Hi, our next product is a positioner for pneumatic quarter-turn valve actuators. The buyers are actuator makers who bolt it onto their spring-return, single-acting units and sell the set to skid and machine builders. They want to hold a valve part open from a PLC signal, and they're tired of boxes that hiss air all day. Figure on 2,000 a year for at least five years, at about €200 each to make, tooling included.

It sits on the standard bridge: four M6 on a 50 mm circle. Their coupling takes an 8 mm shaft end standing out 21.5 mm, with flats 6 apart and 2 long and an M4 thread in the end. Those couplings are never quite true, so allow 10 N sideways at the tip, and don't ask more than 0.05 N m to turn it. Air is 6 bar at most, G1/8 ports, 6 mm tube. Power is 24 V DC, 5 W. Signals are 4–20 mA or 0–10 V for the set point, 4–20 mA for a process value, and a plant contact that sends the valve to its safe end whatever the electronics are doing. Losing power must do the same. Two 8 mm cables, cores up to 1.5 mm². Hold the valve within 1°, use no air while holding, and take an actuator with a 0.3 litre chamber through 90° in 5 s. IP65, 0 to 60 °C.

Fittings included, keep it inside 180 long, 115 high and 90 deep, not counting the shaft end, and under 1.3 kg. People must be able to read it shut and set it up on the spot without a laptop. We have the usual instrument maker's shop: sheet metal, machining, assembly and test benches, plus regular suppliers for mouldings, castings, forgings, stampings, profiles, rubber, springs, plating, painting and electronics.

The designer's answer:

**Holding a valve without spending air**

The actuator supplies the movement. My box only has to measure an angle and let air in or out. A nozzle and flapper would do that smoothly, but it bleeds all the time, which the brief rules out. A single three-way valve can't hold a middle position unless it keeps pulsing. So I use two on/off solenoid valves: one fills, one vents, and with both shut nothing flows. Both are simple bought valves, which also suits €200 better than a proportional valve.

The fill valve is normally closed and the vent valve normally open. With no power the actuator empties and its own spring takes it to the safe end. Both coils are fed through the plant's contact, so opening it does the same without the processor.

Seat size is a bargain between speed and coil force. Filling 0.3 l to 6 bar takes 0.3 × 6 = 1.8 Nl. I estimate 35 Nl/min through a 1.2 mm seat, so about 3.1 s. The poppet seals on a 1.5 mm crown: 1.77 mm² × 0.6 N/mm² = 1.1 N, plus a 0.6 N spring, makes 1.7 N to lift. I expect about 1.9 N from a hot 2 W coil at low voltage. A 1.9 mm crown would need 2.3 N, so I can't go much larger. The stroke is 0.3 mm, where the gap round the seat, π × 1.2 × 0.3 = 1.13 mm², equals the bore's own area. A 5 ms pulse passes about 0.003 Nl, or 0.16 % of a full charge: 0.15° of 90°, before friction and the plunger's own 5 ms of travel.

Two coils at 2 W and 20 mA for the 5 V side (0.5 W from 24 V) come to 4.5 W.

**The mounting plate is the manifold**

Hoses between ports and valves would fill the box with joints that can leak. Instead the rear plate carries the air. It is 20 mm thick, which leaves 5.1 mm of metal beside a G1/8 thread, and 3.5 mm where the gasket's groove crosses over it. Four straight galleries make the circuit: supply, work, exhaust and one cross gallery, closed by an M5 plug. A 2 mm riser leads to each valve port. The valves stand on the plate on O-rings squeezed by 25 %. Their locating pegs are spaced differently, so they can't be swapped.

I mill the plate from 6061-T6 and anodise it. A casting would risk pores between galleries at 6 bar, and the plate needs no tool.

**Reading the shaft**

A geared sensor beside the shaft would be shallower, but 0.1 mm of backlash at a 10 mm radius is 0.57°, over half my allowance. I put a conductive plastic potentiometer in line with the shaft, behind a metal bellows coupling. A 12-bit converter over its 340° track gives 4096 × 90/340 = 1084 counts in 90°, or 0.083° each.

The shaft is 8 mm stainless 303 in a PTFE-lined bush 15 mm long. The 10 N at the tip acts 25.2 mm outside the bush, so the bush's ends carry 26.8 and 16.8 N. At a friction coefficient of 0.1 and a 4 mm radius that is 0.017 N m, leaving 0.033 N m for the seal and the sensor. Bending stress stays under 10 MPa.

Bush and shaft seal sit in a turned brass cartridge, not directly in the plate. The seal groove and bush seat then come from one chucking, and the plate needs no groove inside a small bore. End play is 0.15 mm. The bellows turns that into 1.5 N on the sensor (10 N/mm), and 0.15 mm of side play into 2.3 N (15 N/mm). A bracket of 1.5 mm stainless sheet carries it.

A pin on the shaft points to a dot on the cartridge at mid travel, so the fitter can see a shaft that is half a turn out.

**Fitting the electronics in 180 mm**

Laid flat, a power board of 78 mm without its tab, a 70 mm processor board, 29 mm of wiring room and 26 mm of gland make 203 mm. That is too long, so I stack them: valves on the plate, power board 3 mm above the coils, processor board above that, then a display and three keys behind a panel. The potentiometer passes through an opening in the power board. Plate, gasket gap, body and lid add up to 20 + 1 + 43 + 16 = 80 mm.

The keys stay under the lid, where no hose or boot presses them. The display shows through a polycarbonate window bonded from inside, so pressure in the housing pushes it onto its seat. Keys in the lid would need sealing and wires across the hinge; now no wire crosses it.

**Body, lid and seals**

A body milled from solid starts as 126.5 × 81.5 × 45.5 mm, or 1.3 kg of aluminium, to leave about 0.2 kg. At 2,000 a year over five years and €200, die casting wins for body and lid. Both are A380, with 1° of draft outside, powder-coated. The hinge leaves are sawn from one 6063 extrusion, since their section is constant apart from notches and holes.

Both gaskets are sponge, squeezed to a set height by metal contact. Feet on the body hold it 1 mm off the plate, so the 4 mm strip in its 1.6 mm groove is pressed to 2.6 mm. The lid's 3 mm strip is pressed to 2 mm by a tongue. It runs inside the two captive lid screws, so those need no seal. If a valve's O-ring fails, supply air enters the housing, so a bought relief check valve lets it out.

**Putting it together and taking it apart**

The cartridge goes in from the rear and takes its nut from inside. Shaft, coupling and sensor follow, then the valves, all on the open plate. The body goes over them, then fittings and boards. The hinge goes on with the lid already screwed down, so it takes up the lid's seated position. Elbows and silencer come last.

For service, four screws free the panel and processor board. With three plugs and four body screws out, the box lifts off the valves and sensor with its field wiring still connected. The body's floor is open over them for that reason. The three plugs have two, three and four poles and can't be crossed.

**Against the brief**

- Size: met. 160 × 101 × 85 mm, inside 180 × 115 × 90, over hinge, glands, silencer and elbows, without the shaft end. The housing itself is 80 deep; as I have turned it, the work elbow dips about 4.5 mm behind the mounting plane, beyond the housing's end; it swivels.
- Mass: nominally 1 kg. My sum with every fitting is 1.13 kg, an estimate to be weighed.
- Bridge, shaft end, ports, tube and cables: met as drawn, with four M6 on 50 mm, an 8 mm shaft end 21.5 mm long, G1/8, 6 mm tube, glands on 8 mm cable and 1.5 mm² terminals.
- 24 V, 5 W: 4.5 W by calculation, without the process-value loop. If the box feeds that, its 20 mA add 0.48 W and leave cold coils no room; their holding current must then come down.
- Signals and safe contact: terminals and circuits are planned for all of them, to be tested. There is no galvanic isolation; whether the buyers' plants can do without it stays open until they answer.
- Safe end without power: the valves' rest positions lead there, but the vent spring has only 0.4 N over the air to free a sticking poppet. To be tested after a long, hot hold.
- No air while holding: both valves are shut then; leakage at seats and seals is to be tested.
- 6 bar: the vent valve's spring gives 1.5 N when shut against 1.1 N of air. Plate and seals to be pressure tested.
- 90° in 5 s: about 3.1 s to fill by estimate; emptying is still to be worked out, and both directions to be tested.
- Within 1°: resolution allows it, but 1° is 0.3 % of the sensor's track, so its linearity must be specified or calibrated out; to be tested on an actuator.
- 10 N and 0.05 N m: strength met, under 10 MPa against about 200 MPa at yield; friction with seal and sensor to be tested.
- IP65 and 0 to 60 °C: to be tested. The hot coils are the weakest points: by estimate the fill coil pulls 1.9 N against 1.7 N, and the vent coil starts with 1.3 N against its 1.1 N spring. The valve maker's data must confirm both.
- Reading it shut: the display shows through the window, but its lines run along the 101 mm height. Buyers must say which way up they mount it; if the lines then stand upright, display, keys and window must be laid out anew. Setting it without a laptop: display and three keys are there; the firmware is still to be written and tested.
- €200 at 2,000 a year: not costed; parts, labour and tooling must be priced before release. On/off valves, die castings, the shared hinge profile and catalogue parts serve it.

design.py (build123d, millimetres) builds the pieces and their assembly, and ends with product, the parts list, where each made piece names the folder of its shop programs. Its other words: bodies: what moves as one, the first standing still; joins: how the copies of a body hold; joints: a tree, each at 0 in the pose drawn; after: joints that move first; holds_by: the pair that keeps a setting, or hand, or load; flexible: thin and springy; stops: copies that meet at the end of a range; springs: their two ends; cables: drawn only; order: each copy with the way it comes from, and how far; show: about six seconds of the product at work; stands: false if it is held, hung or bolted down; mounted: what a wall, door or bench holds; comes_out: pulls right out; part_of: the larger machine; yearly: how many are made in a year; spec: the ratings, loads, sizes and flows of such a product; drives: what moves each axis. Part 1 of 2:

FILE: design.py
"""Digital electropneumatic valve positioner, single acting, for quarter-turn actuators.

Sizes are in the housing's own frame: the origin is where the shaft meets the rear face,
X runs toward the hinge, Y toward the silencer and Z toward the lid.
"""
import math

from build123d import *


# Threads: (major diameter, pitch, tap drill)
M3, M4, M5, M6 = (3, 0.5, 2.5), (4, 0.7, 3.3), (5, 0.8, 4.2), (6, 1, 5)
M10_FINE, M12_FINE, M14_FINE, M16_FINE = (10, 0.75, 9.2), (12, 1.5, 10.5), (14, 1, 13), (16, 1.5, 14.5)
G1_8 = (9.73, 0.907, 8.8)  # ISO 228
DRILL_POINT = 118
EDGE_BREAK = 0.3
LEAD_IN = 0.5

# Housing
LENGTH, WIDTH, CORNER_R = 125, 80, 5
HINGE_END = 28.5
PORT_END = HINGE_END - LENGTH
MID_X = HINGE_END - LENGTH / 2
PLATE_T, GASKET_GAP, BODY_H, LID_H = 20, 1, 43, 16
BODY_Z = PLATE_T + GASKET_GAP
SEAM_Z = BODY_Z + BODY_H

# Blind threads are (depth tapped, depth drilled). The tap passes the screw's tip by its own lead of 2.5 pitches and 0.4 more at least

# Rear plate
MOUNT_CIRCLE = 50  # VDI/VDE 3845, ISO 5211 F05
MOUNT_HOLES = [(MOUNT_CIRCLE / 2 * math.cos(math.radians(a)), MOUNT_CIRCLE / 2 * math.sin(math.radians(a))) for a in range(45, 360, 90)]
MOUNT_TAP = (12.5, 14.5)  # 10 of full thread
OPENING_D = 17.2
WELL_D, WELL_DEPTH = 26, 6  # room for the cartridge nut and its socket
POCKETS = [((-51.5, -20), (47, 28)), ((-33.5, 23), (13, 22)), ((0, -24.5), (24, 19)), ((0, 24.5), (24, 19))]  # (centre, size); they save weight
POCKET_R, POCKET_DEPTH = 5.5, 17
BODY_SCREWS = [(x, side * y) for x, y in ((-80.5, 25.5), (19.5, 31)) for side in (-1, 1)]  # a key reaches all four past the power board
BODY_SCREW_TAP, BODY_SCREW_CLEAR_D = (9, 10.5), 4.5
DOWELS = [(-22, -28), (-22, 28)]
DOWEL_D, DOWEL_L, DOWEL_SEAT, DOWEL_CLEAR_D = 3, 8, 4.5, 3.4

# Air galleries: supply > fill valve > cross gallery > work port > vent valve > silencer
PORT_Z = PLATE_T / 2
SUPPLY_Y, WORK_Y, EXHAUST_X = 0, 18, -61.5
PORT_TAP = (8.7, 10)  # G1/8
CROSS_X = -45
GALLERY_D, RISER_D = 4.5, 2
PLUG_L, PLUG_THREAD = 6, 9

# Solenoid valves: the fill valve is normally closed and the vent valve normally open
VALVE_PORTS = 8
VALVE_EARS = [(-10.5, 2), (10.5, 2)]  # screw holes, off centre to keep 2 of metal to the galleries
FILL_PEGS, VENT_PEGS = [(-10, -5), (10, -5)], [(-7, -5), (7, -5)]  # they locate each valve, and neither fits the other's place
PEG, PEG_HOLE = (1.8, 1.5), (2, 2)  # (diameter, length)
VALVE_FLANGE, VALVE_COIL = (27, 15, 9), (14, 15, 16)
VALVES = [(CROSS_X, SUPPLY_Y + VALVE_PORTS / 2), (EXHAUST_X, WORK_Y + VALVE_PORTS / 2)]  # fill, vent
RISERS = [(x, y + side * VALVE_PORTS / 2) for x, y in VALVES for side in (-1, 1)]
VALVE_SCREWS = [(x + u, y + v) for x, y in VALVES for u, v in VALVE_EARS]
PEG_HOLES = [(x + u, y + v) for (x, y), pegs in zip(VALVES, (FILL_PEGS, VENT_PEGS)) for u, v in pegs]
VALVE_SCREW_TAP = (7, 8.5)
END_GALLERIES = [(y, CROSS_X - PORT_END) for y in (SUPPLY_Y, WORK_Y)]  # (Y, depth)
SIDE_GALLERIES = [(x, WIDTH / 2 - y - VALVE_PORTS / 2) for x, y in VALVES]  # (X, depth)
PORT_RING, RING_SEAT_D, RING_SEAT_DEPTH = (3, 1), 5.1, 0.75  # each ring lies in a counterbore of the plate, squeezed 25 %
SEAT_BORE, SEAT_Z, VALVE_STROKE = 1.2, 6, 0.3  # the stroke opens the seat to its full bore, and is the air gap that the coil pulls across
SEAT_LAND_D = 1.5  # the poppet seals on a narrow crown round the bore
PLUNGER_D, PLUNGER_L, SPRING_POCKET = 6, 12, 6  # the fill valve's spring is 7.5 long free and 6.3 as fitted, and shuts it with 0.6 N
VALVE_SPRING, SPRING_POCKET_D = (2.3, 3), 3.2  # (bore, outside) of both springs
FILL_SPRING_Z, FILL_SPRING_L = SEAT_Z + PLUNGER_L - SPRING_POCKET, SPRING_POCKET + VALVE_STROKE
ARMATURE_D, ARMATURE_L = 7, 8  # head of the vent valve's plunger
VENT_SPRING_Z, VENT_SPRING_L = 10, 6  # 6.8 long free; it lifts that head with 1.1 N, and 1.5 N when shut
VENT_STEM_D, POPPET_CUP_L, POLE_GAP = 2, 2.5, 0.05  # the head works the poppet by a non-magnetic stem through the fixed pole, and stops just short of that pole
POPPET_D, POPPET_T = 3.6, 1.5
COIL_LEAD_Z = 21

# Body and lid: die castings that part at their seam
DRAFT, BODY_CORE_DRAFT, LID_CORE_DRAFT, BOSS_DRAFT = 1, 1.5, 2.5, 4
FLARE = 0.75  # what the draft adds a side at the seam
WALL, END_WALL, FLOOR_T, LID_TOP_T, ROOT_R = 2.8, 5.4, 2, 2, 1
LID_EDGE_R = 2.5
LID_SCREW_INSET = 7
LID_SCREWS = [(PORT_END + LID_SCREW_INSET, side * (WIDTH / 2 - LID_SCREW_INSET)) for side in (-1, 1)]
LID_SCREW_TAP = (9.5, 11)
LID_SCREW_L, LID_SCREW_THREAD, LID_SCREW_TURNS = 20, 8, 11
LID_COUNTERBORE, LID_CHAMBER = (8, 3), (4.5, 9)  # (diameter, depth); an M4 land between them keeps the screw captive
SCREW_LAND_R = 2.7
TONGUE, TONGUE_H = (1.7, WALL), 1.5  # (from, to), measured in from the seam's edge
GROOVE, GROOVE_DEPTH, LID_WALL = (1.1, 4.4), 3.5, 5.5
LID_GASKET, LID_GASKET_T = (1.2, 4.3), 3  # the tongue squeezes it 33 %
PLATE_GROOVE, PLATE_GROOVE_DEPTH = (1, 4.2), 1.6  # (from, to), measured in from the plate's edge
PLATE_GASKET, PLATE_GASKET_T = (1.1, 4.1), 4  # squeezed 1.4, or 35 %
FOOT_D = 8  # a foot under each body screw spans GASKET_GAP, so the screws clamp metal on metal
CORNER_CORE = (7, 28.5)  # hollows the lid screws' columns from below, inside the gasket's land
CORNER_CORE_INSET = PLATE_GROOVE[1] + CORNER_CORE[0] / 2
CORNER_CORES = [(PORT_END + CORNER_CORE_INSET, side * (WIDTH / 2 - CORNER_CORE_INSET)) for side in (-1, 1)]
SENSOR_WINDOW_AT, SENSOR_WINDOW = (-11, 0), (48, 27)
BOSS_D, BOSS_H = 7.5, 7
GLANDS = [(-15, 52), (15, 52)]  # (Y, Z) in the end wall, M16 x 1.5, facing the terminals' entries
GLAND_SEAL, GLAND_GAP = (M16_FINE[0], 19, 1.2), 1  # flat ring: bore, outside, free thickness
FIELD_CABLE_D = 8  # the glands are drawn tightened on it
VENT_AT, EARTH_AT = (-8, 32), (9, 31)
END_WALL_HOLES = [*[(at, M16_FINE) for at in GLANDS], (VENT_AT, M12_FINE)]
SPOT_FACES, SPOT_DEPTH = [*[(at, 22) for at in GLANDS], (VENT_AT, 19), (EARTH_AT, 11)], 0.25
PAD_W, PAD_T = 10, 12.5  # pads keep the holes of the hinge and earth screws blind
PAD_TAP, EARTH_TAP, CORED_LEAD_L = (8.2, 9.4), (9, 10), 7
PAD_CORE_X, PAD_CORE = HINGE_END - 7.2, (6, 21)  # hollows the body's hinge pads from below

# Hinge
HINGE_L, LEAF_W, LEAF_T = 41, 19, 4.5
KNUCKLES, KNUCKLE_R, KNUCKLE_GAP, NOTCH_DEPTH = 4, 4.5, 0.3, 5
HINGE_SEAT_X, HINGE_SEAT_L = HINGE_END + 0.4, HINGE_L + 0.6
PIN_STANDOFF = KNUCKLE_R + 0.2
PIN_X, PIN_Z = HINGE_SEAT_X + PIN_STANDOFF, 61
PIN_D, PIN_L, PIN_KNURL_L = 4, 40, 8  # the knurl stands 0.2 over the pin and bites into the body leaf's end knuckle
PIN_TIGHT_D, PIN_FREE_D = 3.98, 4.2  # play in the lid leaf lets the lid seat evenly
HINGE_SCREW_OFFSET, HINGE_SCREW_YS = 13.5, (-13, 13)
HINGE_SINK_D, HINGE_HEAD_D = 10, 9.2
HINGE_HOLE_D, HINGE_HEAD_RIM, HINGE_SCREW_L = 5.5, 0.2, 10
SLOT_ANGLES = (0, 75)  # upper and lower screw of the body leaf
LID_SWING = 181

# Feedback shaft and its cartridge
SHAFT_D, SHAFT_OUT, SHAFT_SWING = 8, 21.5, 180
TIP_FLATS, TIP_FLAT_L, TIP_ANGLE = 6, 2, -27
TIP_TAP = (10, 12)
SHOULDER_D, SHOULDER_T, SHOULDER_R = 10, 0.8, 0.6
POINTER_D, POINTER_REACH, POINTER_Z = 2, 6.5, -2.5  # a pin at the shaft's root; at the sensor's mid travel it points to the collar's dot
POINTER_L = 6
POINTER_SEAT = POINTER_L - POINTER_REACH + SHAFT_D / 2
DOT_D, DOT_AT = 1.2, (0, -6.7)
JOURNAL_D = SHAFT_D - 0.04
COLLAR_D, COLLAR_T = 16, 4
COLLAR_FLATS, FLATS_Z, FLATS_PLAY, FLATS_SEAT_D, FLATS_SEAT_R = 14.6, 2, 0.2, 16.6, 3.2  # two flats under the collar's rim key the cartridge to the plate
CARTRIDGE_D, CARTRIDGE_L, CARTRIDGE_PLAY, LIP_BORE = 14, 19, 0.04, 8.3
CARTRIDGE_RING, CARTRIDGE_GROOVE = (11.5, 1.5), (11.6, 6, 8)  # groove: (diameter, from, to)
THREAD_RELIEF = (12.6, 12, 14)
BUSH_SEAT_D, BUSH_OVERSIZE, BUSH_L = 10, 0.04, 15  # ISO 3547
BUSH_SUNK = 0.3  # the longest bush stays below the cartridge's end, on which the thrust washer runs
BUSH_Z = CARTRIDGE_L - BUSH_SUNK - BUSH_L  # the bush is pressed home on the lip that holds the shaft seal
SHAFT_RING, SHAFT_GROOVE = (8, 1.25), (10, 1, 2.85)
THRUST_D, THRUST_T, END_PLAY = 15, 1, 0.15
CLIP_T = 0.7
CLIP_Z = CARTRIDGE_L + THRUST_T + END_PLAY
CLIP_GROOVE = (6, CLIP_Z - 0.05, CLIP_Z + CLIP_T)  # DIN 6799 size 6
COUPLING_Z, COUPLING_D, COUPLING_L, COUPLING_BORE = 22.5, 14, 20, 6
HUB_L, BELLOWS_DS, BELLOWS_FOLDS, BELLOWS_WALL = 6, (10, 15), 5, 0.1
STUB_D, STUB_L, STUB_FLAT = COUPLING_BORE - 0.03, 5, 2.5
SET_SCREW_ZS, SET_SCREW_L, SET_SCREW_ANGLE = (HUB_L / 2, COUPLING_L - HUB_L / 2), 4, -90

# Position sensor
BRACKET_T, BRACKET_R, BRACKET_W, BRACKET_H = 1.5, 1.5, 24, 29
BRACKET_FOOT_X, BRACKET_WEB_X, BRACKET_TIP_X, BRACKET_CORNER_R = -29, -15, 11, 2
BRACKET_SCREWS, BRACKET_SLOT, BRACKET_SCREW_TAP = [(-23, -7), (-23, 7)], (5, 3.6), (8, 9.5)
POT_Z = PLATE_T + BRACKET_H
POT_D, POT_H, POT_BUSH_L, POT_NUT_T = 22, 11, 5.5, 2
POT_HOLE_D, POT_PEG_AT, POT_PEG_HOLE_D = 10.2, (0, 8.5), 2.2
POT_LUG_Y, POT_LUG_Z, POT_LUG_PITCH = -13, 5, 4

# Boards and panel
BOARD_T, BOARD_R, BOARD_HOLE_D = 1.6, 3, 3.2
COLUMNS = [(x, y) for x in (-36, 10) for y in (-29, 29)]
POSTS = [*COLUMNS, (-67, 0)]  # the fifth carries a tab of the power board, before the terminals
LONG_SPACER, SHORT_SPACER, SPACER_HEX, SPACER_STUD, SPACER_BORE_L = 20, 15, 5.5, 6, 8
SLEEVE, SLEEVE_SPIGOT, SLEEVE_HOLE_D = (3.3, 6, 6), (4.2, 1.4), 4.4  # (bore, outside, height), (diameter, length)
POWER_Z = BODY_Z + BOSS_H + LONG_SPACER
POWER_TOP = POWER_Z + BOARD_T
CPU_Z = POWER_TOP + SHORT_SPACER
CPU_TOP = CPU_Z + BOARD_T
PANEL_Z = CPU_TOP + SLEEVE[2]
POWER_XS, POWER_W, POWER_TAB = (-64, 14), 70, 9
DECK_XS, DECK_W = (-50, 20), 68  # processor board, panel and overlay
NOTCH_R = 1.5
POWER_NOTCHES = [((-9.5, POWER_W / 2), (25, 8)), ((0, 0), (36, 29))]  # (centre, size): for the coil leads, for the sensor
PANEL_T, OVERLAY_T, PANEL_HOLE_D, PANEL_SCREW_L = 1.5, 0.2, 3.4, 16
PANEL_NOTCH = 5.5  # clears the lid's hinge pads
DISPLAY_AT, DISPLAY_SIZE, DISPLAY_WINDOW, WINDOW_R = (-10, 0), (31, 55, 5.8), (16, 52), 1.5
KEYS = [(-40, y) for y in (-18, 0, 18)]
KEY_HOLE_D, KEY_TRAVEL, KEY_H = 14, 0.3, SLEEVE[2] + PANEL_T
STACK_AT, STACK_TURN, STACK_SOCKET_H = (-18, -31), 90, 4.5
TERMINAL_X, TERMINAL_PITCH, SIGNAL_POLES, SUPPLY_POLES = -58, 5.08, 5, 4  # 29 of wiring room lies between end wall and terminals
TERMINALS = [(TERMINAL_X, y) for y, _ in GLANDS]  # signals, supply
TERMINAL_FRONT, TERMINAL_ENTRY_Z, CORE_D, FERRULE_L = 4.6, 4, 2.2, 8
SOCKET_Y, SOCKET_PITCH, SOCKET_H, SOCKET_OFFSET, PLUG_TOP = 26, 2, 6, -0.55, 8
SOCKETS = {"Fill coil": (-2, SOCKET_Y), "Vent coil": (-17, SOCKET_Y), "Sensor": (0, -SOCKET_Y)}
POLES = {"Fill coil": 2, "Vent coil": 4, "Sensor": 3}  # no two plugs are alike
LEAD_D, LEAD_LOOP_Y, LEAD_BEND = 1.2, 34.5, 3.8
LEAD_TOP = POWER_TOP + PLUG_TOP + LEAD_BEND + 0.5
FILL_LEAD_Y, LEAD_LANE = 19.5, 0.8  # the fill leads pass the sensor there; each wire of a pair runs so far off its line

# Window in the lid, over the display
LID_WINDOW, WINDOW_DRAFT, PANE, PANE_T = (18, 54), 10, (29, 66), 2
TAPE_T, TAPE_MARGIN = 0.5, 0.5
TAPE_Z = SEAM_Z + LID_H - LID_TOP_T - TAPE_T
PANE_RIB, PANE_RIB_H, PANE_PLAY = (2, 40), 1.5, 0.2

# Fittings
FITTING_HEX, FITTING_THREAD, TUBE_D = 13, 6, 6
FITTING_RING, VENT_RING, RING_RECESS = (10, 1), (12.5, 1), 0.8
RELIEF_HEX, RELIEF_SEAT_Z, RELIEF_BORE, RELIEF_CAP = 17, 4, 9, (16, 6)
FLAP_D, FLAP_T, FLAP_STEM_D, SPIDER_T = 11.5, 0.6, 2, 1.5
SILENCER_L, SILENCER_HEX_H, SILENCER_BASE_H, SILENCER_DS = 20, 5, 6.5, (9.5, 8.2)
ELBOW_REACH, ELBOW_HEX_H = 18, 4.5
SUPPLY_LEG, SUPPLY_SWIVEL = 22.5, -4
WORK_LEG, WORK_SWIVEL = 14, 39

# Washers: (bore, outside, thickness)
WASHER_M3, WASHER_M4 = (3.2, 7, 0.5), (4.3, 9, 0.8)  # ISO 7089
LOCK_M4, LOCK_M10, LOCK_M14 = (4.3, 8, 0.5), (10.5, 18, 0.9), (15, 24, 1)  # DIN 6797; drawn without their teeth

AXIS_HEIGHT = WIDTH / 2 + SILENCER_L
HOUSING = Location((0, 0, AXIS_HEIGHT), (-90, 0, 0))
ON_BASE = (Align.CENTER, Align.CENTER, Align.MIN)
HANGING = (Align.CENTER, Align.CENTER, Align.MAX)


# ---------------------------------------------------------------- shared features

def point_length(d):
    """Height of a twist drill's cone."""
    return d / 2 / math.tan(math.radians(DRILL_POINT / 2))


def half_section(*corners):
    """A section (radius, z) to be revolved about Z."""
    with BuildSketch(Plane.XZ) as section:
        with BuildLine():
            Polyline(*corners, close=True)
        make_face()
    return section.sketch


def drilled(d, depth):
    """The room of a drilled hole, from z = 0 down."""
    with BuildPart() as hole:
        revolve(half_section((0, 0), (d / 2, 0), (d / 2, -depth), (0, -depth - point_length(d))), Axis.Z)
    return hole.part


def mouth(d):
    """The chamfer that leads into a hole."""
    with BuildPart() as cone:
        Cone(d / 2, d / 2 + EDGE_BREAK, EDGE_BREAK, align=HANGING)
    return cone.part


def tapped(thread, length, depth):
    """The room of a blind hole that is drilled to a depth, chamfered, and tapped over a length."""
    d, _, pilot_d = thread
    with BuildPart() as hole:
        revolve(half_section((0, 0), (d / 2 + EDGE_BREAK, 0), (d / 2, -EDGE_BREAK), (d / 2, -length), (pilot_d / 2, -length),
                             (pilot_d / 2, -depth), (0, -depth - point_length(pilot_d))), Axis.Z)
    return hole.part


def cored(d, z, height, angle):
    """The room that a tapered, round-nosed pin of the die leaves."""
    with BuildPart() as pin:
        add(drafted(disc(d), z, height, angle))
        fillet(pin.edges().sort_by(Axis.Z)[-1 if height > 0 else 0], ROOT_R / 2)
    return pin.part


def cored_lead(thread):
    """The tapered hole that a slide of the die leaves for a tap drill; it starts 1 mm outside the wall."""
    return cored(thread[2] - thread[1] / 3, 1, -CORED_LEAD_L - 1, 2)


def hexagon(across_flats, height, z=0):
    """A hexagon with its corners chamfered at both ends."""
    flat, corner = across_flats / 2, across_flats * 0.6
    drop = (corner - flat + 0.1) * math.tan(math.radians(30))
    with BuildPart() as nut:
        with BuildSketch(Plane.XY.offset(z)):
            RegularPolygon(flat, 6, major_radius=False)
        extrude(amount=height)
        revolve(half_section((0, z), (flat - 0.1, z), (corner, z + drop), (corner, z + height - drop), (flat - 0.1, z + height), (0, z + height)),
                Axis.Z, mode=Mode.INTERSECT)
    return nut.part


def drafted(sketch, z, height, angle):
    """A sketch at z, drawn up or down and narrowing by the draft angle."""
    face = sketch.face().moved(Location((0, 0, z)))
    if face.normal_at().Z * height < 0:
        face = -face
    with BuildPart() as block:
        extrude(face, amount=abs(height))
        draft([f for f in block.faces() if abs(f.normal_at().Z) < 0.5], Plane(origin=(0, 0, z), z_dir=(0, 0, height)), angle)
    return block.part


def disc(d):
    with BuildSketch() as outline:
        Circle(d / 2)
    return outline.sketch


def seam_outline():
    with BuildSketch() as outline:
        with Locations((MID_X, 0)):
            RectangleRounded(LENGTH + 2 * FLARE, WIDTH + 2 * FLARE, CORNER_R + FLARE)
    return outline.sketch


def seal_outline(inset):
    """The line that runs inset from the seam's edge and passes inside the two lid screws."""
    sx, sy = LID_SCREWS[1]
    bend, notch = LID_SCREW_INSET + FLARE - inset, SCREW_LAND_R + inset
    x0, x1, y1 = sx - bend, HINGE_END + FLARE - inset, sy + bend
    with BuildSketch() as outline:
        with BuildLine():
            for side in (1, -1):
                RadiusArc((x0, side * (sy - notch - bend)), (sx, side * (sy - notch)), side * bend)
                RadiusArc((sx, side * (sy - notch)), (sx + notch, side * sy), -side * notch)
                RadiusArc((sx + notch, side * sy), (sx + notch + bend, side * y1), side * bend)
                Line((sx + notch + bend, side * y1), (x1 - bend, side * y1))
                RadiusArc((x1 - bend, side * y1), (x1, side * sy), side * bend)
            Line((x0, notch + bend - sy), (x0, sy - notch - bend))
            Line((x1, -sy), (x1, sy))
        make_face()
    return outline.sketch


def seal_band(outer, inner):
    with BuildSketch() as band:
        add(seal_outline(outer))
        add(seal_outline(inner), mode=Mode.SUBTRACT)
    return band.sketch


def plate_band(outer, inner):
    """A band between two lines that run inset from the plate's edge."""
    with BuildSketch() as band:
        with Locations((MID_X, 0)):
            for inset, mode in ((outer, Mode.ADD), (inner, Mode.SUBTRACT)):
                RectangleRounded(LENGTH - 2 * inset, WIDTH - 2 * inset, CORNER_R - inset, mode=mode)
    return band.sketch


def key_seat():
    """The floor of the collar's opening, with two flats that stop the cartridge from turning."""
    with BuildSketch() as seat:
        Circle(FLATS_SEAT_D / 2)
        Rectangle(COLLAR_FLATS + FLATS_PLAY, 2 * OPENING_D, mode=Mode.INTERSECT)
        fillet(seat.vertices(), FLATS_SEAT_R)
    return seat.sketch


def floor_windows():
    """Openings in the body's floor: it lifts off over the sensor and the valves, with its power board and field wiring."""
    with BuildSketch() as windows:
        with Locations(*VALVES):
            Rectangle(VALVE_FLANGE[0] + 2, VALVE_FLANGE[1] + 4)
        with Locations(SENSOR_WINDOW_AT):
            Rectangle(*SENSOR_WINDOW)
        fillet(windows.vertices(), 2.5)
    return windows.sketch


def screw_pad():
    """Plan of the pad behind a screw in an end wall, about the screw's mouth."""
    with BuildSketch() as pad:
        RectangleRounded(2 * PAD_T, PAD_W, 3)
    return pad.sketch


def deck_outline(hole_d):
    with BuildSketch() as deck:
        with Locations((sum(DECK_XS) / 2, 0)):
            RectangleRounded(DECK_XS[1] - DECK_XS[0], DECK_W, BOARD_R)
        with Locations(*COLUMNS):
            Circle(hole_d / 2, mode=Mode.SUBTRACT)
    return deck.sketch


def panel_outline():
    with BuildSketch() as panel:
        add(deck_outline(PANEL_HOLE_D))
        with Locations((DECK_XS[1], 0)):
            Rectangle(2 * PANEL_NOTCH, HINGE_L, mode=Mode.SUBTRACT)
        fillet(panel.vertices(Select.LAST), NOTCH_R)
    return panel.sketch


def on_port_end(y, z):
    return Plane((PORT_END, y, z), x_dir=(0, -1, 0), z_dir=(-1, 0, 0)).location


def on_silencer_side(x):
    return Plane((x, WIDTH / 2, PORT_Z), x_dir=(1, 0, 0), z_dir=(0, 1, 0)).location


def on_hinge_seat(y, z):
    return Plane((HINGE_SEAT_X, y, z), x_dir=(0, 1, 0), z_dir=(1, 0, 0)).location


def body_hinge_holes():
    return [on_hinge_seat(y, PIN_Z - HINGE_SCREW_OFFSET - BODY_Z) for y in HINGE_SCREW_YS]


def lid_hinge_holes():
    return [on_hinge_seat(y, PIN_Z + HINGE_SCREW_OFFSET - SEAM_Z) for y in HINGE_SCREW_YS]


def on_end_wall(y, z):
    """A spot face, in the body's frame."""
    return on_port_end(y, z - BODY_Z) * Pos(0, 0, -SPOT_DEPTH)


def on_pointer(radius):
    return Plane((0, -radius, POINTER_Z), x_dir=(0, 0, 1), z_dir=(0, -1, 0)).location


def facing_down(x, y, z=0):
    return Location((x, y, z), (180, 0, 0))


# ---------------------------------------------------------------- made pieces

def make_rear_plate():
    """Mounting face and air manifold."""
    with BuildPart() as plate:
        with BuildSketch():
            with Locations((MID_X, 0)):
                RectangleRounded(LENGTH, WIDTH, CORNER_R)
        extrude(amount=PLATE_T)
        chamfer(plate.edges().filter_by(Plane.XY), EDGE_BREAK)
        # Seat of the bearing cartridge
        bore, floor = CARTRIDGE_D / 2, PLATE_T - WELL_DEPTH
        Cylinder(OPENING_D / 2, FLATS_Z + FLATS_PLAY, align=ON_BASE, mode=Mode.SUBTRACT)
        extrude(key_seat(), amount=COLLAR_T, mode=Mode.SUBTRACT)
        revolve(half_section((0, COLLAR_T), (bore + EDGE_BREAK, COLLAR_T), (bore, COLLAR_T + EDGE_BREAK), (bore, floor), (WELL_D / 2, floor),
                             (WELL_D / 2, PLATE_T), (0, PLATE_T)), Axis.Z, mode=Mode.SUBTRACT)
        with Locations(*[facing_down(*at) for at in MOUNT_HOLES]):
            add(tapped(M6, *MOUNT_TAP), mode=Mode.SUBTRACT)
        # Inner face
        inner = Plane.XY.offset(PLATE_T)
        with BuildSketch(inner):
            for centre, size in POCKETS:
                with Locations(centre):
                    RectangleRounded(*size, POCKET_R)
        extrude(amount=-POCKET_DEPTH, mode=Mode.SUBTRACT)
        extrude(inner * plate_band(*PLATE_GROOVE), amount=-PLATE_GROOVE_DEPTH, mode=Mode.SUBTRACT)
        for places, hole in ((BODY_SCREWS, tapped(M4, *BODY_SCREW_TAP)), (VALVE_SCREWS, tapped(M3, *VALVE_SCREW_TAP)),
                             (BRACKET_SCREWS, tapped(M3, *BRACKET_SCREW_TAP)), (DOWELS, drilled(DOWEL_D, DOWEL_SEAT)), (DOWELS, mouth(DOWEL_D)),
                             (PEG_HOLES, drilled(*PEG_HOLE)), (PEG_HOLES, mouth(PEG_HOLE[0])),
                             (RISERS, drilled(RISER_D, PLATE_T - PORT_Z)), (RISERS, mouth(RING_SEAT_D))):
            with Locations(inner), Locations(*places):
                add(hole, mode=Mode.SUBTRACT)
        with Locations(inner), Locations(*RISERS):
            Cylinder(RING_SEAT_D / 2, RING_SEAT_DEPTH, align=HANGING, mode=Mode.SUBTRACT)
        # Ports and galleries
        for y, depth in END_GALLERIES:
            with Locations(on_port_end(y, PORT_Z)):
                add(tapped(G1_8, *PORT_TAP), mode=Mode.SUBTRACT)
                add(drilled(GALLERY_D, depth), mode=Mode.SUBTRACT)
        (_, cross_depth), (_, exhaust_depth) = SIDE_GALLERIES
        with Locations(on_silencer_side(CROSS_X)):
            add(tapped(M5, PLUG_THREAD, cross_depth), mode=Mode.SUBTRACT)
        with Locations(on_silencer_side(EXHAUST_X)):
            add(tapped(G1_8, *PORT_TAP), mode=Mode.SUBTRACT)
            add(drilled(GALLERY_D, exhaust_depth), mode=Mode.SUBTRACT)
    return plate.part


def make_plate_gasket():
    with BuildPart() as gasket:
        extrude(plate_band(*PLATE_GASKET), amount=PLATE_GASKET_T)
    return gasket.part


def body_outside():
    """What the die's cavity forms: the drafted box on four feet, its corner columns and hinge pads hollowed."""
    with BuildPart() as box:
        add(drafted(seam_outline(), BODY_H, -BODY_H, DRAFT))
        with Locations(*BODY_SCREWS):
            add(drafted(disc(FOOT_D), 0, -GASKET_GAP, 10))
        for places, (d, depth) in ((CORNER_CORES, CORNER_CORE), ([(PAD_CORE_X, y) for y in HINGE_SCREW_YS], PAD_CORE)):
            with Locations(*places):
                add(cored(d, 0, depth, 2.5), mode=Mode.SUBTRACT)
    return box.part


def body_room():
    """The room inside the body, less the thick end wall, screw pads and board bosses."""
    with BuildSketch() as end_wall:
        with Locations((PORT_END - FLARE, 0)):
            Rectangle(2 * END_WALL, WIDTH)
    screws = [*[(HINGE_SEAT_X, y, PIN_Z - HINGE_SCREW_OFFSET) for y in HINGE_SCREW_YS], (PORT_END, *EARTH_AT)]
    with BuildPart() as room:
        add(drafted(seal_outline(WALL), BODY_H, FLOOR_T - BODY_H, BODY_CORE_DRAFT))
        add(drafted(end_wall.sketch, BODY_H, -BODY_H, -BODY_CORE_DRAFT), mode=Mode.SUBTRACT)
        for x, y, z in screws:
            top = z + PAD_W / 2 - BODY_Z
            with Locations((x, y)):
                add(drafted(screw_pad(), top, -top, -BODY_CORE_DRAFT), mode=Mode.SUBTRACT)
            fillet(room.edges(Select.NEW).filter_by_position(Axis.Z, FLOOR_T + ROOT_R, top - ROOT_R), 1.5 * ROOT_R)
        with Locations(*POSTS):
            add(drafted(disc(BOSS_D), 0, BOSS_H, BOSS_DRAFT), mode=Mode.SUBTRACT)
        fillet(room.edges().group_by(Axis.Z)[0], ROOT_R)
    return room.part


def end_wall_leads():
    return [on_end_wall(*at) * cored_lead(thread) for at, thread in (*END_WALL_HOLES, (EARTH_AT, M4))]


def hinge_leads(holes):
    return [hole * cored_lead(M5) for hole in holes]


def body_casting():
    with BuildPart() as casting:
        add(body_outside())
        add(body_room(), mode=Mode.SUBTRACT)
        add(drafted(seal_band(*TONGUE), BODY_H, TONGUE_H, 2))
        for window in floor_windows().faces():
            add(drafted(window, 0, FLOOR_T, -BOSS_DRAFT), mode=Mode.SUBTRACT)
        with Locations(*LID_SCREWS):  # cored leads for the tap drill
            add(cored(3, BODY_H, -6, 2), mode=Mode.SUBTRACT)
        add(end_wall_leads() + hinge_leads(body_hinge_holes()), mode=Mode.SUBTRACT)
    return casting.part


def make_body():
    with BuildPart() as body:
        add(body_casting())
        # From the open side
        with Locations(Plane.XY.offset(BODY_H)), Locations(*LID_SCREWS):
            add(tapped(M4, *LID_SCREW_TAP), mode=Mode.SUBTRACT)
        for places, d in ((BODY_SCREWS, BODY_SCREW_CLEAR_D), (DOWELS, DOWEL_CLEAR_D), (POSTS, M3[0])):
            with Locations(Plane.XY.offset(BOSS_H)), Locations(*places):
                Cylinder(d / 2, BOSS_H + GASKET_GAP, align=HANGING, mode=Mode.SUBTRACT)
        # Hinge seat
        with Locations(on_hinge_seat(0, BODY_H)):
            Box(HINGE_SEAT_L, 2 * BODY_H, 2, align=ON_BASE, mode=Mode.SUBTRACT)
        with Locations(*body_hinge_holes()):
            add(tapped(M5, *PAD_TAP), mode=Mode.SUBTRACT)
        # Spot faces and threads for glands, vent and earth screw
        for place, d in SPOT_FACES:
            with Locations(on_end_wall(*place)):
                Cylinder(d / 2, 2, align=ON_BASE, mode=Mode.SUBTRACT)
        for place, thread in END_WALL_HOLES:
            with Locations(on_end_wall(*place)):
                Cylinder(thread[0] / 2, END_WALL + 5, align=HANGING, mode=Mode.SUBTRACT)
        with Locations(on_end_wall(*EARTH_AT)):
            add(tapped(M4, *EARTH_TAP), mode=Mode.SUBTRACT)
    return body.part


def lid_outside():
    with BuildSketch() as opening:
        RectangleRounded(*LID_WINDOW, WINDOW_R)
    with BuildPart() as cap:
        add(drafted(seam_outline(), 0, LID_H, DRAFT))
        fillet(cap.edges().group_by(Axis.Z)[-1], LID_EDGE_R)
        with Locations(*LID_SCREWS):
            add(drafted(disc(LID_COUNTERBORE[0]), LID_H, -LID_COUNTERBORE[1], 5), mode=Mode.SUBTRACT)
        with Locations(DISPLAY_AT):
            add(drafted(opening.sketch, LID_H - LID_TOP_T, LID_TOP_T, -WINDOW_DRAFT), mode=Mode.SUBTRACT)
    return cap.part


def lid_room():
    pad_end = PIN_Z + HINGE_SCREW_OFFSET - PAD_W / 2 - SEAM_Z
    with BuildPart() as room:
        add(drafted(seal_outline(LID_WALL), 0, LID_H - LID_TOP_T, LID_CORE_DRAFT))
        with Locations(*[(HINGE_SEAT_X, y) for y in HINGE_SCREW_YS]):
            add(drafted(screw_pad(), pad_end, LID_H, -LID_CORE_DRAFT), mode=Mode.SUBTRACT)
        fillet(room.edges(Select.NEW).filter_by_position(Axis.Z, pad_end + ROOT_R, LID_H - LID_TOP_T - ROOT_R), 1.5 * ROOT_R)
        fillet(room.edges().group_by(Axis.Z)[-1], ROOT_R)
    return room.part


def lid_casting():
    with BuildSketch() as rib:
        RectangleRounded(*PANE_RIB, 0.8)
    with BuildPart() as casting:
        add(lid_outside())
        add(lid_room(), mode=Mode.SUBTRACT)
        add(drafted(seal_band(*GROOVE), 0, GROOVE_DEPTH, LID_CORE_DRAFT), mode=Mode.SUBTRACT)
        fillet(casting.edges(Select.LAST).group_by(Axis.Z)[-1], ROOT_R / 2)
        with Locations(DISPLAY_AT), GridLocations(PANE[0] + 2 * PANE_PLAY + PANE_RIB[0], 0, 2, 1):  # two ribs and the side walls locate the pane
            add(drafted(rib.sketch, LID_H - LID_TOP_T, -PANE_RIB_H, WINDOW_DRAFT))
        fillet(casting.edges(Select.LAST).group_by(Axis.Z)[-1], ROOT_R / 2)
        with Locations(*LID_SCREWS):  # cored leads for the screws' chambers
            add(cored(4, 0, LID_CHAMBER[1], 3), mode=Mode.SUBTRACT)
        add(hinge_leads(lid_hinge_holes()), mode=Mode.SUBTRACT)
    return casting.part


def make_lid():
    with BuildPart() as lid:
        add(lid_casting())
        with Locations(*[facing_down(*at) for at in LID_SCREWS]):
            add(drilled(*LID_CHAMBER), mode=Mode.SUBTRACT)
            Cylinder(M4[0] / 2, LID_H, align=HANGING, mode=Mode.SUBTRACT)
        with Locations(on_hinge_seat(0, 0)):
            Box(HINGE_SEAT_L, 2 * LID_H, 2, align=ON_BASE, mode=Mode.SUBTRACT)
        with Locations(*lid_hinge_holes()):
            add(tapped(M5, *PAD_TAP), mode=Mode.SUBTRACT)
    return lid.part


def make_lid_gasket():
    with BuildPart() as gasket:
        extrude(seal_band(*LID_GASKET), amount=LID_GASKET_T, dir=(0, 0, 1))
    return gasket.part


def make_window():
    """Bonded under the lid, so that pressure in the housing presses it onto its seat."""
    with BuildPart() as pane:
        with BuildSketch():
            RectangleRounded(*PANE, WINDOW_R + TAPE_MARGIN)
        extrude(amount=PANE_T)
    return pane.part


def make_window_tape():
    with BuildPart() as tape:
        with BuildSketch():
            RectangleRounded(*(side - 2 * TAPE_MARGIN for side in PANE), WINDOW_R)
            RectangleRounded(*LID_WINDOW, WINDOW_R, mode=Mode.SUBTRACT)
        extrude(amount=TAPE_T)
    return tape.part


def leaf_section():
    """The hinge extrusion: the pin at the origin, the leaf along +X, its back toward -Y."""
    back = -PIN_STANDOFF
    front = back + LEAF_T
    with BuildSketch() as section:
        Circle(KNUCKLE_R)
        Polygon((0, -KNUCKLE_R), (3.5, back), (LEAF_W, back), (LEAF_W, front), (0, front), align=None)
        fillet(section.vertices().sort_by_distance((KNUCKLE_R, front))[0], 1)
    return section.sketch


def leaf_notches():
    """(from, to) along the pin where the other leaf's knuckles lie."""
    pitch = HINGE_L / KNUCKLES
    return [(-HINGE_L / 2 + k * pitch - KNUCKLE_GAP / 2, -HINGE_L / 2 + (k + 1) * pitch + KNUCKLE_GAP / 2) for k in range(0, KNUCKLES, 2)]


def hinge_leaf(bore):
    with BuildPart() as leaf:
        extrude(leaf_section(), amount=HINGE_L / 2, both=True)
        for start, end in leaf_notches():
            with Locations((0, 0, start)):
                Box(2 * NOTCH_DEPTH, 4 * KNUCKLE_R, end - start, align=ON_BASE, mode=Mode.SUBTRACT)
        Cylinder(bore / 2, HINGE_L, mode=Mode.SUBTRACT)
        with Locations((0, 0, HINGE_L / 2)):
            add(mouth(bore), mode=Mode.SUBTRACT)
        with Locations(*[Plane((HINGE_SCREW_OFFSET, LEAF_T - PIN_STANDOFF, z), z_dir=(0, 1, 0)) for z in HINGE_SCREW_YS]):
            CounterSinkHole(HINGE_HOLE_D / 2, HINGE_SINK_D / 2, counter_sink_angle=90)
    return leaf.part


def make_body_leaf():
    return hinge_leaf(PIN_TIGHT_D)


def make_lid_leaf():
    return hinge_leaf(PIN_FREE_D)


def make_hinge_pin():
    # The knurl at its upper end is drawn plain
    with BuildPart() as pin:
        Cylinder(PIN_D / 2, PIN_L, align=ON_BASE)
        chamfer(pin.edges().filter_by(GeomType.CIRCLE), EDGE_BREAK)
    return pin.part


def make_feedback_shaft():
    tip, end = -SHAFT_OUT, COUPLING_Z + STUB_L
    r, journal, stub = SHAFT_D / 2, JOURNAL_D / 2, STUB_D / 2
    groove_d, groove_from, groove_to = CLIP_GROOVE
    with BuildPart() as shaft:
        revolve(half_section((0, tip), (r - EDGE_BREAK, tip), (r, tip + EDGE_BREAK), (r, -SHOULDER_T), (SHOULDER_D / 2, -SHOULDER_T), (SHOULDER_D / 2, 0),
                             (journal, 0), (journal, groove_from), (groove_d / 2, groove_from), (groove_d / 2, groove_to), (journal, groove_to),
                             (journal, COUPLING_Z - EDGE_BREAK), (journal - EDGE_BREAK, COUPLING_Z), (stub, COUPLING_Z),
                             (stub, end - EDGE_BREAK), (stub - EDGE_BREAK, end), (0, end)), Axis.Z)
        fillet(shaft.edges().filter_by(GeomType.CIRCLE).sort_by_distance((0, 0, -2 * SHOULDER_T))[0], SHOULDER_R)
        with Locations(facing_down(0, 0, tip)):
            add(tapped(M4, *TIP_TAP), mode=Mode.SUBTRACT)
        with Locations(on_pointer(r)):
            add(drilled(POINTER_D, POINTER_SEAT), mode=Mode.SUBTRACT)
        # Two flats drive the shaft; a third, in line with the pointer, takes the coupling's set screw
        with Locations((0, 0, tip)), PolarLocations((TIP_FLATS + SHAFT_D) / 2, 2, TIP_ANGLE):
            Box(SHAFT_D, SHAFT_D, TIP_FLAT_L, align=ON_BASE, mode=Mode.SUBTRACT)
        with Locations((0, -STUB_FLAT - SHAFT_D / 2, end)):
            Box(SHAFT_D, SHAFT_D, STUB_L - LEAD_IN, align=HANGING, mode=Mode.SUBTRACT)
    return shaft.part


def make_bearing_cartridge():
    collar, pilot, thread, seat, lip = COLLAR_D / 2, (CARTRIDGE_D - CARTRIDGE_PLAY) / 2, M14_FINE[0] / 2, BUSH_SEAT_D / 2, LIP_BORE / 2
    (groove_d, groove_from, groove_to), (relief_d, relief_from, relief_to) = CARTRIDGE_GROOVE, THREAD_RELIEF
    seal_d, seal_from, seal_to = SHAFT_GROOVE
    with BuildPart() as cartridge:
        revolve(half_section((lip + EDGE_BREAK, 0), (collar - EDGE_BREAK, 0), (collar, EDGE_BREAK), (collar, COLLAR_T), (pilot, COLLAR_T),
                             (pilot, groove_from), (groove_d / 2, groove_from), (groove_d / 2, groove_to), (pilot, groove_to),
                             (pilot, relief_from), (relief_d / 2, relief_from), (relief_d / 2, relief_to), (thread, relief_to),
                             (thread, CARTRIDGE_L - LEAD_IN), (thread - LEAD_IN, CARTRIDGE_L), (seat + EDGE_BREAK, CARTRIDGE_L),
                             (seat, CARTRIDGE_L - EDGE_BREAK), (seat, BUSH_Z), (lip, BUSH_Z),
                             (lip, seal_to), (seal_d / 2, seal_to), (seal_d / 2, seal_from), (lip, seal_from), (lip, EDGE_BREAK)), Axis.Z)
        with Locations((0, 0, FLATS_Z)), GridLocations(COLLAR_FLATS + COLLAR_D, 0, 2, 1):
            Box(COLLAR_D, COLLAR_D, COLLAR_T, align=ON_BASE, mode=Mode.SUBTRACT)
        with Locations(DOT_AT):
            Cone(DOT_D / 2, 0, DOT_D / 2, align=ON_BASE, mode=Mode.SUBTRACT)
    return cartridge.part


def make_sensor_bracket():
    """A stiff Z of sheet. Its slots let the coupling centre the sensor before the foot is screwed down."""
    t, web, top = BRACKET_T, BRACKET_WEB_X, BRACKET_H
    with BuildPart() as bracket:
        with BuildSketch(Plane.XZ) as side:
            Polygon((BRACKET_FOOT_X, 0), (web + t, 0), (web + t, top - t), (BRACKET_TIP_X, top - t), (BRACKET_TIP_X, top), (web, top), (web, t),
                    (BRACKET_FOOT_X, t), align=None)
            for corner, radius in (((web, t), BRACKET_R), ((web + t, top - t), BRACKET_R), ((web + t, 0), BRACKET_R + t), ((web, top), BRACKET_R + t)):
                fillet(side.vertices().sort_by_distance(corner)[0], radius)
        extrude(amount=BRACKET_W / 2, both=True)
        ends = bracket.edges().filter_by(Axis.Z).group_by(Axis.X)
        fillet(ends[0] + ends[-1], BRACKET_CORNER_R)
        with BuildSketch():
            Circle(POT_HOLE_D / 2)
            with Locations(POT_PEG_AT):
                Circle(POT_PEG_HOLE_D / 2)
            with Locations(*BRACKET_SCREWS):
                SlotOverall(*BRACKET_SLOT)
        extrude(amount=top, mode=Mode.SUBTRACT)
    return bracket.part


def make_power_board():
    with BuildPart() as board:
        with BuildSketch() as outline:
            with Locations((sum(POWER_XS) / 2, 0)):
                Rectangle(POWER_XS[1] - POWER_XS[0], POWER_W)
            with Locations(POSTS[-1]):
                Rectangle(POWER_TAB, POWER_TAB)
            for centre, size in POWER_NOTCHES:
                with Locations(centre):
                    Rectangle(*size, mode=Mode.SUBTRACT)
            fillet(outline.vertices(), NOTCH_R)
            with Locations(*POSTS):
                Circle(BOARD_HOLE_D / 2, mode=Mode.SUBTRACT)
        extrude(amount=BOARD_T)
    return board.part


def make_processor_board():
    with BuildPart() as board:
        extrude(deck_outline(SLEEVE_HOLE_D), amount=BOARD_T)
    return board.part


def make_panel():
    with BuildPart() as panel:
        with BuildSketch():
            add(panel_outline())
            with Locations(DISPLAY_AT):
                RectangleRounded(*DISPLAY_WINDOW, WINDOW_R, mode=Mode.SUBTRACT)
            with Locations(*KEYS):
                Circle(KEY_HOLE_D / 2, mode=Mode.SUBTRACT)
        extrude(amount=PANEL_T)
    return panel.part


def make_overlay():
    """One closed film: the display is read and the keys are pressed through it."""
    with BuildPart() as overlay:
        extrude(panel_outline(), amount=OVERLAY_T)
    return overlay.part


# ---------------------------------------------------------------- bought parts

def make_ring(bore, outside, height, edge=0):
    """Washers and plain bushes."""
    with BuildPart() as ring:
        Cylinder(outside / 2, height, align=ON_BASE)
        if edge:
            chamfer(ring.edges().filter_by(GeomType.CIRCLE), edge)
        Hole(bore / 2)
    return ring.part


def make_o_ring(bore, cord):
    with BuildPart() as ring:
        Torus((bore + cord) / 2, cord / 2)
    return ring.part


def make_spring_pin(d, length):
    """ISO 8752 slotted spring pin, 0.4 over its drilled hole before it is driven in."""
    with BuildPart() as pin:
        add(make_ring(0.6 * d, d + 0.04, length, d / 10))
        Box(d, 0.2, length, align=(Align.MIN, Align.CENTER, Align.MIN), mode=Mode.SUBTRACT)
    return pin.part


def make_cap_screw(d, length, head_d, key):
    with BuildPart() as screw:
        Cylinder(head_d / 2, d, align=ON_BASE)
        Cylinder(d / 2, length, align=HANGING)
        ends = screw.edges().filter_by(GeomType.CIRCLE).sort_by(Axis.Z)
        chamfer([ends[0], ends[-1]], d / 10)
        with BuildSketch(Plane.XY.offset(d)):
            RegularPolygon(key / 2, 6, major_radius=False)
        extrude(amount=-0.55 * d, mode=Mode.SUBTRACT)
    return screw.part


def make_pan_screw(d, length, head_d, head_h):
    with BuildPart() as screw:
        Cylinder(head_d / 2, head_h, align=ON_BASE)
        fillet(screw.edges().sort_by(Axis.Z)[-1], head_h / 2)
        Cylinder(d / 2, length, align=HANGING)
        with BuildSketch(Plane.XY.offset(head_h)):
            Rectangle(d, d / 5)
            Rectangle(d / 5, d)
        extrude(amount=-0.6 * head_h, mode=Mode.SUBTRACT)
    return screw.part


def make_washered(screw, *washers):
    """DIN 6900: the thread is rolled after the washers are on, so they stay on the screw. The origin is under the last of them."""
    z = sum(washer[2] for washer in washers)
    with BuildPart() as unit:
        with Locations((0, 0, z)):
            add(screw)
        for washer in washers:
            z -= washer[2]
            with Locations((0, 0, z)):
                add(make_ring(*washer))
    return unit.part


def make_set_screw(d, length):
    with BuildPart() as screw:
        Cylinder(d / 2, length, align=HANGING)
        chamfer(screw.edges().sort_by(Axis.Z)[0], 0.12 * d)
        with BuildSketch():
            RegularPolygon(d / 4, 6, major_radius=False)
        extrude(amount=-0.4 * length, mode=Mode.SUBTRACT)
    return screw.part

def make_hinge_screw():
    """ISO 2009 M5, slotted and countersunk; the origin is the top of its cone."""
    head, r, tip = HINGE_HEAD_D / 2, M5[0] / 2, HINGE_HEAD_RIM - HINGE_SCREW_L
    with BuildPart() as screw:
        revolve(half_section((0, HINGE_HEAD_RIM), (head, HINGE_HEAD_RIM), (head, 0), (r, r - head), (r, tip + LEAD_IN), (r - LEAD_IN, tip), (0, tip)), Axis.Z)
        Box(HINGE_SINK_D, 1.2, 2, mode=Mode.SUBTRACT)
    return screw.part


def make_lid_screw():
    """DIN 7964 M4 with a waisted shank and a slotted cheese head."""
    waist_end = LID_SCREW_THREAD - LID_SCREW_L
    with BuildPart() as screw:
        revolve(half_section((0, 2.6), (3.2, 2.6), (3.5, 2.3), (3.5, 0), (1.4, 0), (1.4, waist_end), (2, waist_end), (2, LEAD_IN - LID_SCREW_L),
                             (2 - LEAD_IN, -LID_SCREW_L), (0, -LID_SCREW_L)), Axis.Z)
        with Locations((0, 0, 2.6)):
            Box(8, 1.2, 1.2, align=HANGING, mode=Mode.SUBTRACT)
    return screw.part


def make_thin_nut(thread, across_flats, height):
    with BuildPart() as nut:
        add(hexagon(across_flats, height))
        Hole(thread[0] / 2)
    return nut.part


def make_e_clip():
    with BuildPart() as clip:
        with BuildSketch():
            Circle(6)
            Circle(CLIP_GROOVE[0] / 2, mode=Mode.SUBTRACT)
            Rectangle(6, 5.2, align=(Align.MIN, Align.CENTER), mode=Mode.SUBTRACT)
        extrude(amount=CLIP_T)
    return clip.part


def make_spacer(length):
    with BuildPart() as spacer:
        add(hexagon(SPACER_HEX, length))
        Cylinder(M3[0] / 2, SPACER_STUD, align=HANGING)
        with Locations((0, 0, length)):
            Cylinder(M3[0] / 2, SPACER_BORE_L, align=HANGING, mode=Mode.SUBTRACT)
    return spacer.part


def make_panel_sleeve():
    with BuildPart() as sleeve:
        Cylinder(SLEEVE[1] / 2, SLEEVE[2], align=ON_BASE)
        Cylinder(SLEEVE_SPIGOT[0] / 2, SLEEVE_SPIGOT[1], align=HANGING)
        Hole(SLEEVE[0] / 2)
    return sleeve.part


def make_coupling():
    """Two hubs on a metal bellows, without backlash. The shaft's 0.15 of float and 0.15 of side play put 2.3 N at most on the sensor."""
    (root, crest), wall = (d / 2 for d in BELLOWS_DS), BELLOWS_WALL
    pitch = (COUPLING_L - 2 * HUB_L) / BELLOWS_FOLDS
    low, high = pitch / 4, 3 * pitch / 4
    with BuildPart() as fold:
        revolve(half_section((root, 0), (root, low), (crest, low), (crest, high), (root, high), (root, pitch), (root - wall, pitch), (root - wall, high - wall),
                             (crest - wall, high - wall), (crest - wall, low + wall), (root - wall, low + wall), (root - wall, 0)), Axis.Z)
    with BuildPart() as coupling:
        with Locations((0, 0, 0), (0, 0, COUPLING_L - HUB_L)):
            Cylinder(COUPLING_D / 2, HUB_L, align=ON_BASE)
        Hole(COUPLING_BORE / 2)
        chamfer(coupling.edges().filter_by(GeomType.CIRCLE), EDGE_BREAK)
        with Locations(*[(0, 0, HUB_L + k * pitch) for k in range(BELLOWS_FOLDS)]):
            add(fold.part)
        with Locations(*[Plane((0, 0, z), z_dir=(1, 0, 0)) for z in SET_SCREW_ZS]):
            Cylinder(M3[0] / 2, COUPLING_D, align=ON_BASE, mode=Mode.SUBTRACT)
    return coupling.part


def make_solenoid_valve(pegs, normally_open=False):
    """Flange body and coil. Air enters at -Y, fills the chamber and leaves by the seat toward +Y."""
    port = VALVE_PORTS / 2
    with BuildPart() as valve:
        with BuildSketch():
            RectangleRounded(*VALVE_FLANGE[:2], 2)
            with Locations(*VALVE_EARS):
                Circle(1.6, mode=Mode.SUBTRACT)
        extrude(amount=VALVE_FLANGE[2])
        with BuildSketch(Plane.XY.offset(VALVE_FLANGE[2])):
            RectangleRounded(*VALVE_COIL[:2], 2)
        extrude(amount=VALVE_COIL[2])
        chamfer(valve.edges().group_by(Axis.Z)[-1], 0.8)
        # Chamber, seat and plunger tube
        tube, stop = PLUNGER_D / 2 + 0.05, SEAT_Z + VALVE_STROKE + (POPPET_CUP_L + 0.2 if normally_open else PLUNGER_L)
        revolve(half_section((0, 2.5), (SEAT_BORE / 2, 2.5), (SEAT_BORE / 2, SEAT_Z), (SEAT_LAND_D / 2, SEAT_Z), (1.8, SEAT_Z - 1), (5.2, SEAT_Z - 1),
                             (5.2, SEAT_Z + 2), (tube, SEAT_Z + 2), (tube, stop), (0, stop)), Axis.Z, mode=Mode.SUBTRACT)
        if normally_open:
            # Fixed pole with the stem's guide and the spring's pocket, and the head's room above it
            guide, pocket, room, head_z = VENT_STEM_D / 2 + 0.05, SPRING_POCKET_D / 2, ARMATURE_D / 2 + 0.05, VENT_SPRING_Z + VENT_SPRING_L
            pole, top = head_z - VALVE_STROKE - POLE_GAP, head_z + ARMATURE_L
            revolve(half_section((0, stop), (guide, stop), (guide, VENT_SPRING_Z), (pocket, VENT_SPRING_Z), (pocket, pole), (room, pole), (room, top), (0, top)),
                    Axis.Z, mode=Mode.SUBTRACT)
        with Locations((0, -port)):
            Cylinder(RISER_D / 2, SEAT_Z, align=ON_BASE, mode=Mode.SUBTRACT)
        with Locations((0, port)):
            Cylinder(RISER_D / 2, 2, align=ON_BASE, mode=Mode.SUBTRACT)
        with BuildSketch(Plane.XY.offset(1.8)):
            with Locations((0, port / 2)):
                SlotCenterToCenter(port, RISER_D, rotation=90)
        extrude(amount=2, mode=Mode.SUBTRACT)
        with Locations(*pegs):
            Cylinder(PEG[0] / 2, PEG[1], align=HANGING)
    return valve.part


def make_fill_plunger():
    """Its spring presses it onto the seat, and the coil lifts it."""
    r, pocket, floor = PLUNGER_D / 2, SPRING_POCKET_D / 2, PLUNGER_L - SPRING_POCKET
    with BuildPart() as plunger:
        revolve(half_section((0, POPPET_T), (POPPET_D / 2, POPPET_T), (POPPET_D / 2, 0), (r, 0), (r, PLUNGER_L), (pocket, PLUNGER_L), (pocket, floor), (0, floor)), Axis.Z)
    return plunger.part


def make_vent_plunger():
    """Its spring holds it off the seat, and the coil draws its head down toward the fixed pole."""
    r, stem, head, neck = PLUNGER_D / 2, VENT_STEM_D / 2, ARMATURE_D / 2, VENT_SPRING_Z + VENT_SPRING_L - SEAT_Z - VALVE_STROKE
    with BuildPart() as plunger:
        revolve(half_section((0, POPPET_T), (POPPET_D / 2, POPPET_T), (POPPET_D / 2, 0), (r, 0), (r, POPPET_CUP_L), (stem, POPPET_CUP_L), (stem, neck),
                             (head, neck), (head, neck + ARMATURE_L), (0, neck + ARMATURE_L)), Axis.Z)
    return plunger.part


def make_valve_poppet():
    with BuildPart() as poppet:
        Cylinder(POPPET_D / 2, POPPET_T, align=ON_BASE)
    return poppet.part


def make_potentiometer():
    with BuildPart() as case:
        Cylinder(POT_D / 2, POT_H, align=ON_BASE)
        chamfer(case.edges().sort_by(Axis.Z)[-1], 0.8)
        Cylinder(M10_FINE[0] / 2, POT_BUSH_L, align=HANGING)
        with Locations(POT_PEG_AT):
            Cylinder(1, BRACKET_T, align=HANGING)
        with Locations((0, POT_LUG_Y, POT_LUG_Z)), GridLocations(POT_LUG_PITCH, 0, 3, 1):
            Box(2, 6, 0.6, align=(Align.CENTER, Align.MIN, Align.CENTER))
        revolve(half_section((0, -POT_BUSH_L), (3.02, -POT_BUSH_L), (3.02, 3), (9, 3), (9, 6.1), (0, 6.1)), Axis.Z, mode=Mode.SUBTRACT)
    return case.part


def make_potentiometer_spindle():
    """Spindle and wiper rotor."""
    end = COUPLING_Z + COUPLING_L - STUB_L - POT_Z
    with BuildPart() as spindle:
        revolve(half_section((0, end), (STUB_D / 2 - EDGE_BREAK, end), (STUB_D / 2, end + EDGE_BREAK), (STUB_D / 2, 3.05), (8, 3.05), (8, 6.05), (0, 6.05)), Axis.Z)
        with Locations((STUB_FLAT + SHAFT_D / 2, 0, end)):
            Box(SHAFT_D, SHAFT_D, STUB_L, align=ON_BASE, mode=Mode.SUBTRACT)
    return spindle.part


def fitting_base(thread, hex_h, bore, ring=None, across_flats=FITTING_HEX):
    """Threaded stud and hexagon, with a recess for its O-ring."""
    with BuildPart() as base:
        add(hexagon(across_flats, hex_h))
        if ring:
            Cylinder(ring[0] / 2 + 1.2 * ring[1], RING_RECESS, align=ON_BASE, mode=Mode.SUBTRACT)
            Cylinder(thread[0] / 2, RING_RECESS, align=ON_BASE)
        Cylinder(thread[0] / 2, FITTING_THREAD, align=HANGING)
        Hole(bore / 2)
    return base.part


def make_silencer_base():
    bore = 5.5
    with BuildPart() as base:
        add(fitting_base(G1_8, SILENCER_HEX_H, bore))
        with Locations((0, 0, SILENCER_HEX_H)):
            Cone(FITTING_HEX / 2 - EDGE_BREAK, SILENCER_DS[0] / 2, SILENCER_BASE_H - SILENCER_HEX_H, align=ON_BASE)
        Hole(bore / 2)
    return base.part


def make_silencer_element():
    # The air leaves by its pores, which are not drawn
    height = SILENCER_L - SILENCER_BASE_H
    with BuildPart() as element:
        Cone(SILENCER_DS[0] / 2, SILENCER_DS[1] / 2, height, align=ON_BASE)
        fillet(element.edges().sort_by(Axis.Z)[-1], 1.2)
        Cylinder(2.75, height - 2, align=ON_BASE, mode=Mode.SUBTRACT)
    return element.part


ELBOW_LEG = Location((0, 0, ELBOW_REACH), (0, 90, 0))


def elbow_passage(leg):
    """The bore through an elbow, with the socket for 6 mm tube."""
    with BuildPart() as passage:
        Cylinder(2, ELBOW_REACH + 2.5, align=ON_BASE)
        with Locations(ELBOW_LEG):
            Cylinder(1.9, leg, align=ON_BASE)
            with Locations((0, 0, leg)):
                Cylinder(TUBE_D / 2, 11, align=HANGING)
                Cylinder(3.5, 3, align=HANGING)
            with Locations((0, 0, leg - 2)):  # undercut for the release ring's barb
                Cylinder(3.9, 1, align=HANGING)
    return passage.part


def make_supply_elbow():
    with BuildPart() as leg:
        revolve(half_section((0, -5.2), (5.2, -5.2), (5.2, 10), (4.7, 10.4), (4.7, 11), (5, 11.3), (4.6, SUPPLY_LEG), (0, SUPPLY_LEG)), Axis.Z)
        fillet(leg.edges().sort_by(Axis.Z)[0], 3.5)
    with BuildPart() as elbow:
        add(fitting_base(G1_8, ELBOW_HEX_H, 4, FITTING_RING))
        with Locations((0, 0, ELBOW_HEX_H)):
            Cylinder(5.2, 7, align=ON_BASE)
            Cylinder(4.2, ELBOW_REACH - ELBOW_HEX_H, align=ON_BASE)
        with Locations(ELBOW_LEG):
            add(leg.part)
        add(elbow_passage(SUPPLY_LEG), mode=Mode.SUBTRACT)
    return elbow.part


def make_work_elbow():
    with BuildPart() as leg:
        Box(9, 9, 9)
        chamfer(leg.edges(), 1.2)
        revolve(half_section((0, 0), (4.2, 0), (4.2, 5), (4.7, 5.5), (4.7, WORK_LEG - 0.5), (4.2, WORK_LEG), (0, WORK_LEG)), Axis.Z)
    with BuildPart() as elbow:
        add(fitting_base(G1_8, ELBOW_HEX_H, 4, FITTING_RING))
        with Locations((0, 0, ELBOW_HEX_H)):
            Cylinder(5.2, 7, align=ON_BASE)
            Cylinder(3.9, ELBOW_REACH - ELBOW_HEX_H, align=ON_BASE)
        with Locations(ELBOW_LEG):
            add(leg.part)
        add(elbow_passage(WORK_LEG), mode=Mode.SUBTRACT)
    return elbow.part


def make_release_ring(d, neck, rim):
    with BuildPart() as ring:
        revolve(half_section((TUBE_D / 2, -3), (3.9, -3), (3.9, -2), (3.5, -2), (3.5, neck), (d / 2, neck), (d / 2, neck + rim), (TUBE_D / 2 + 0.4, neck + rim),
                             (TUBE_D / 2, neck + rim - 0.4)), Axis.Z)
        fillet(ring.edges().filter_by(GeomType.CIRCLE).group_by(SortBy.RADIUS)[-1], 0.4)
    return ring.part


def make_cable_gland():
    with BuildPart() as gland:
        revolve(half_section((0, -8), (8, -8), (8, 0), (7.6, 0), (7.6, 5.5), (10.6, 5.5), (10.6, 19), (7.6, 25), (0, 25)), Axis.Z)
        add(hexagon(19, 3.5))
        Hole(FIELD_CABLE_D / 2)
    return gland.part
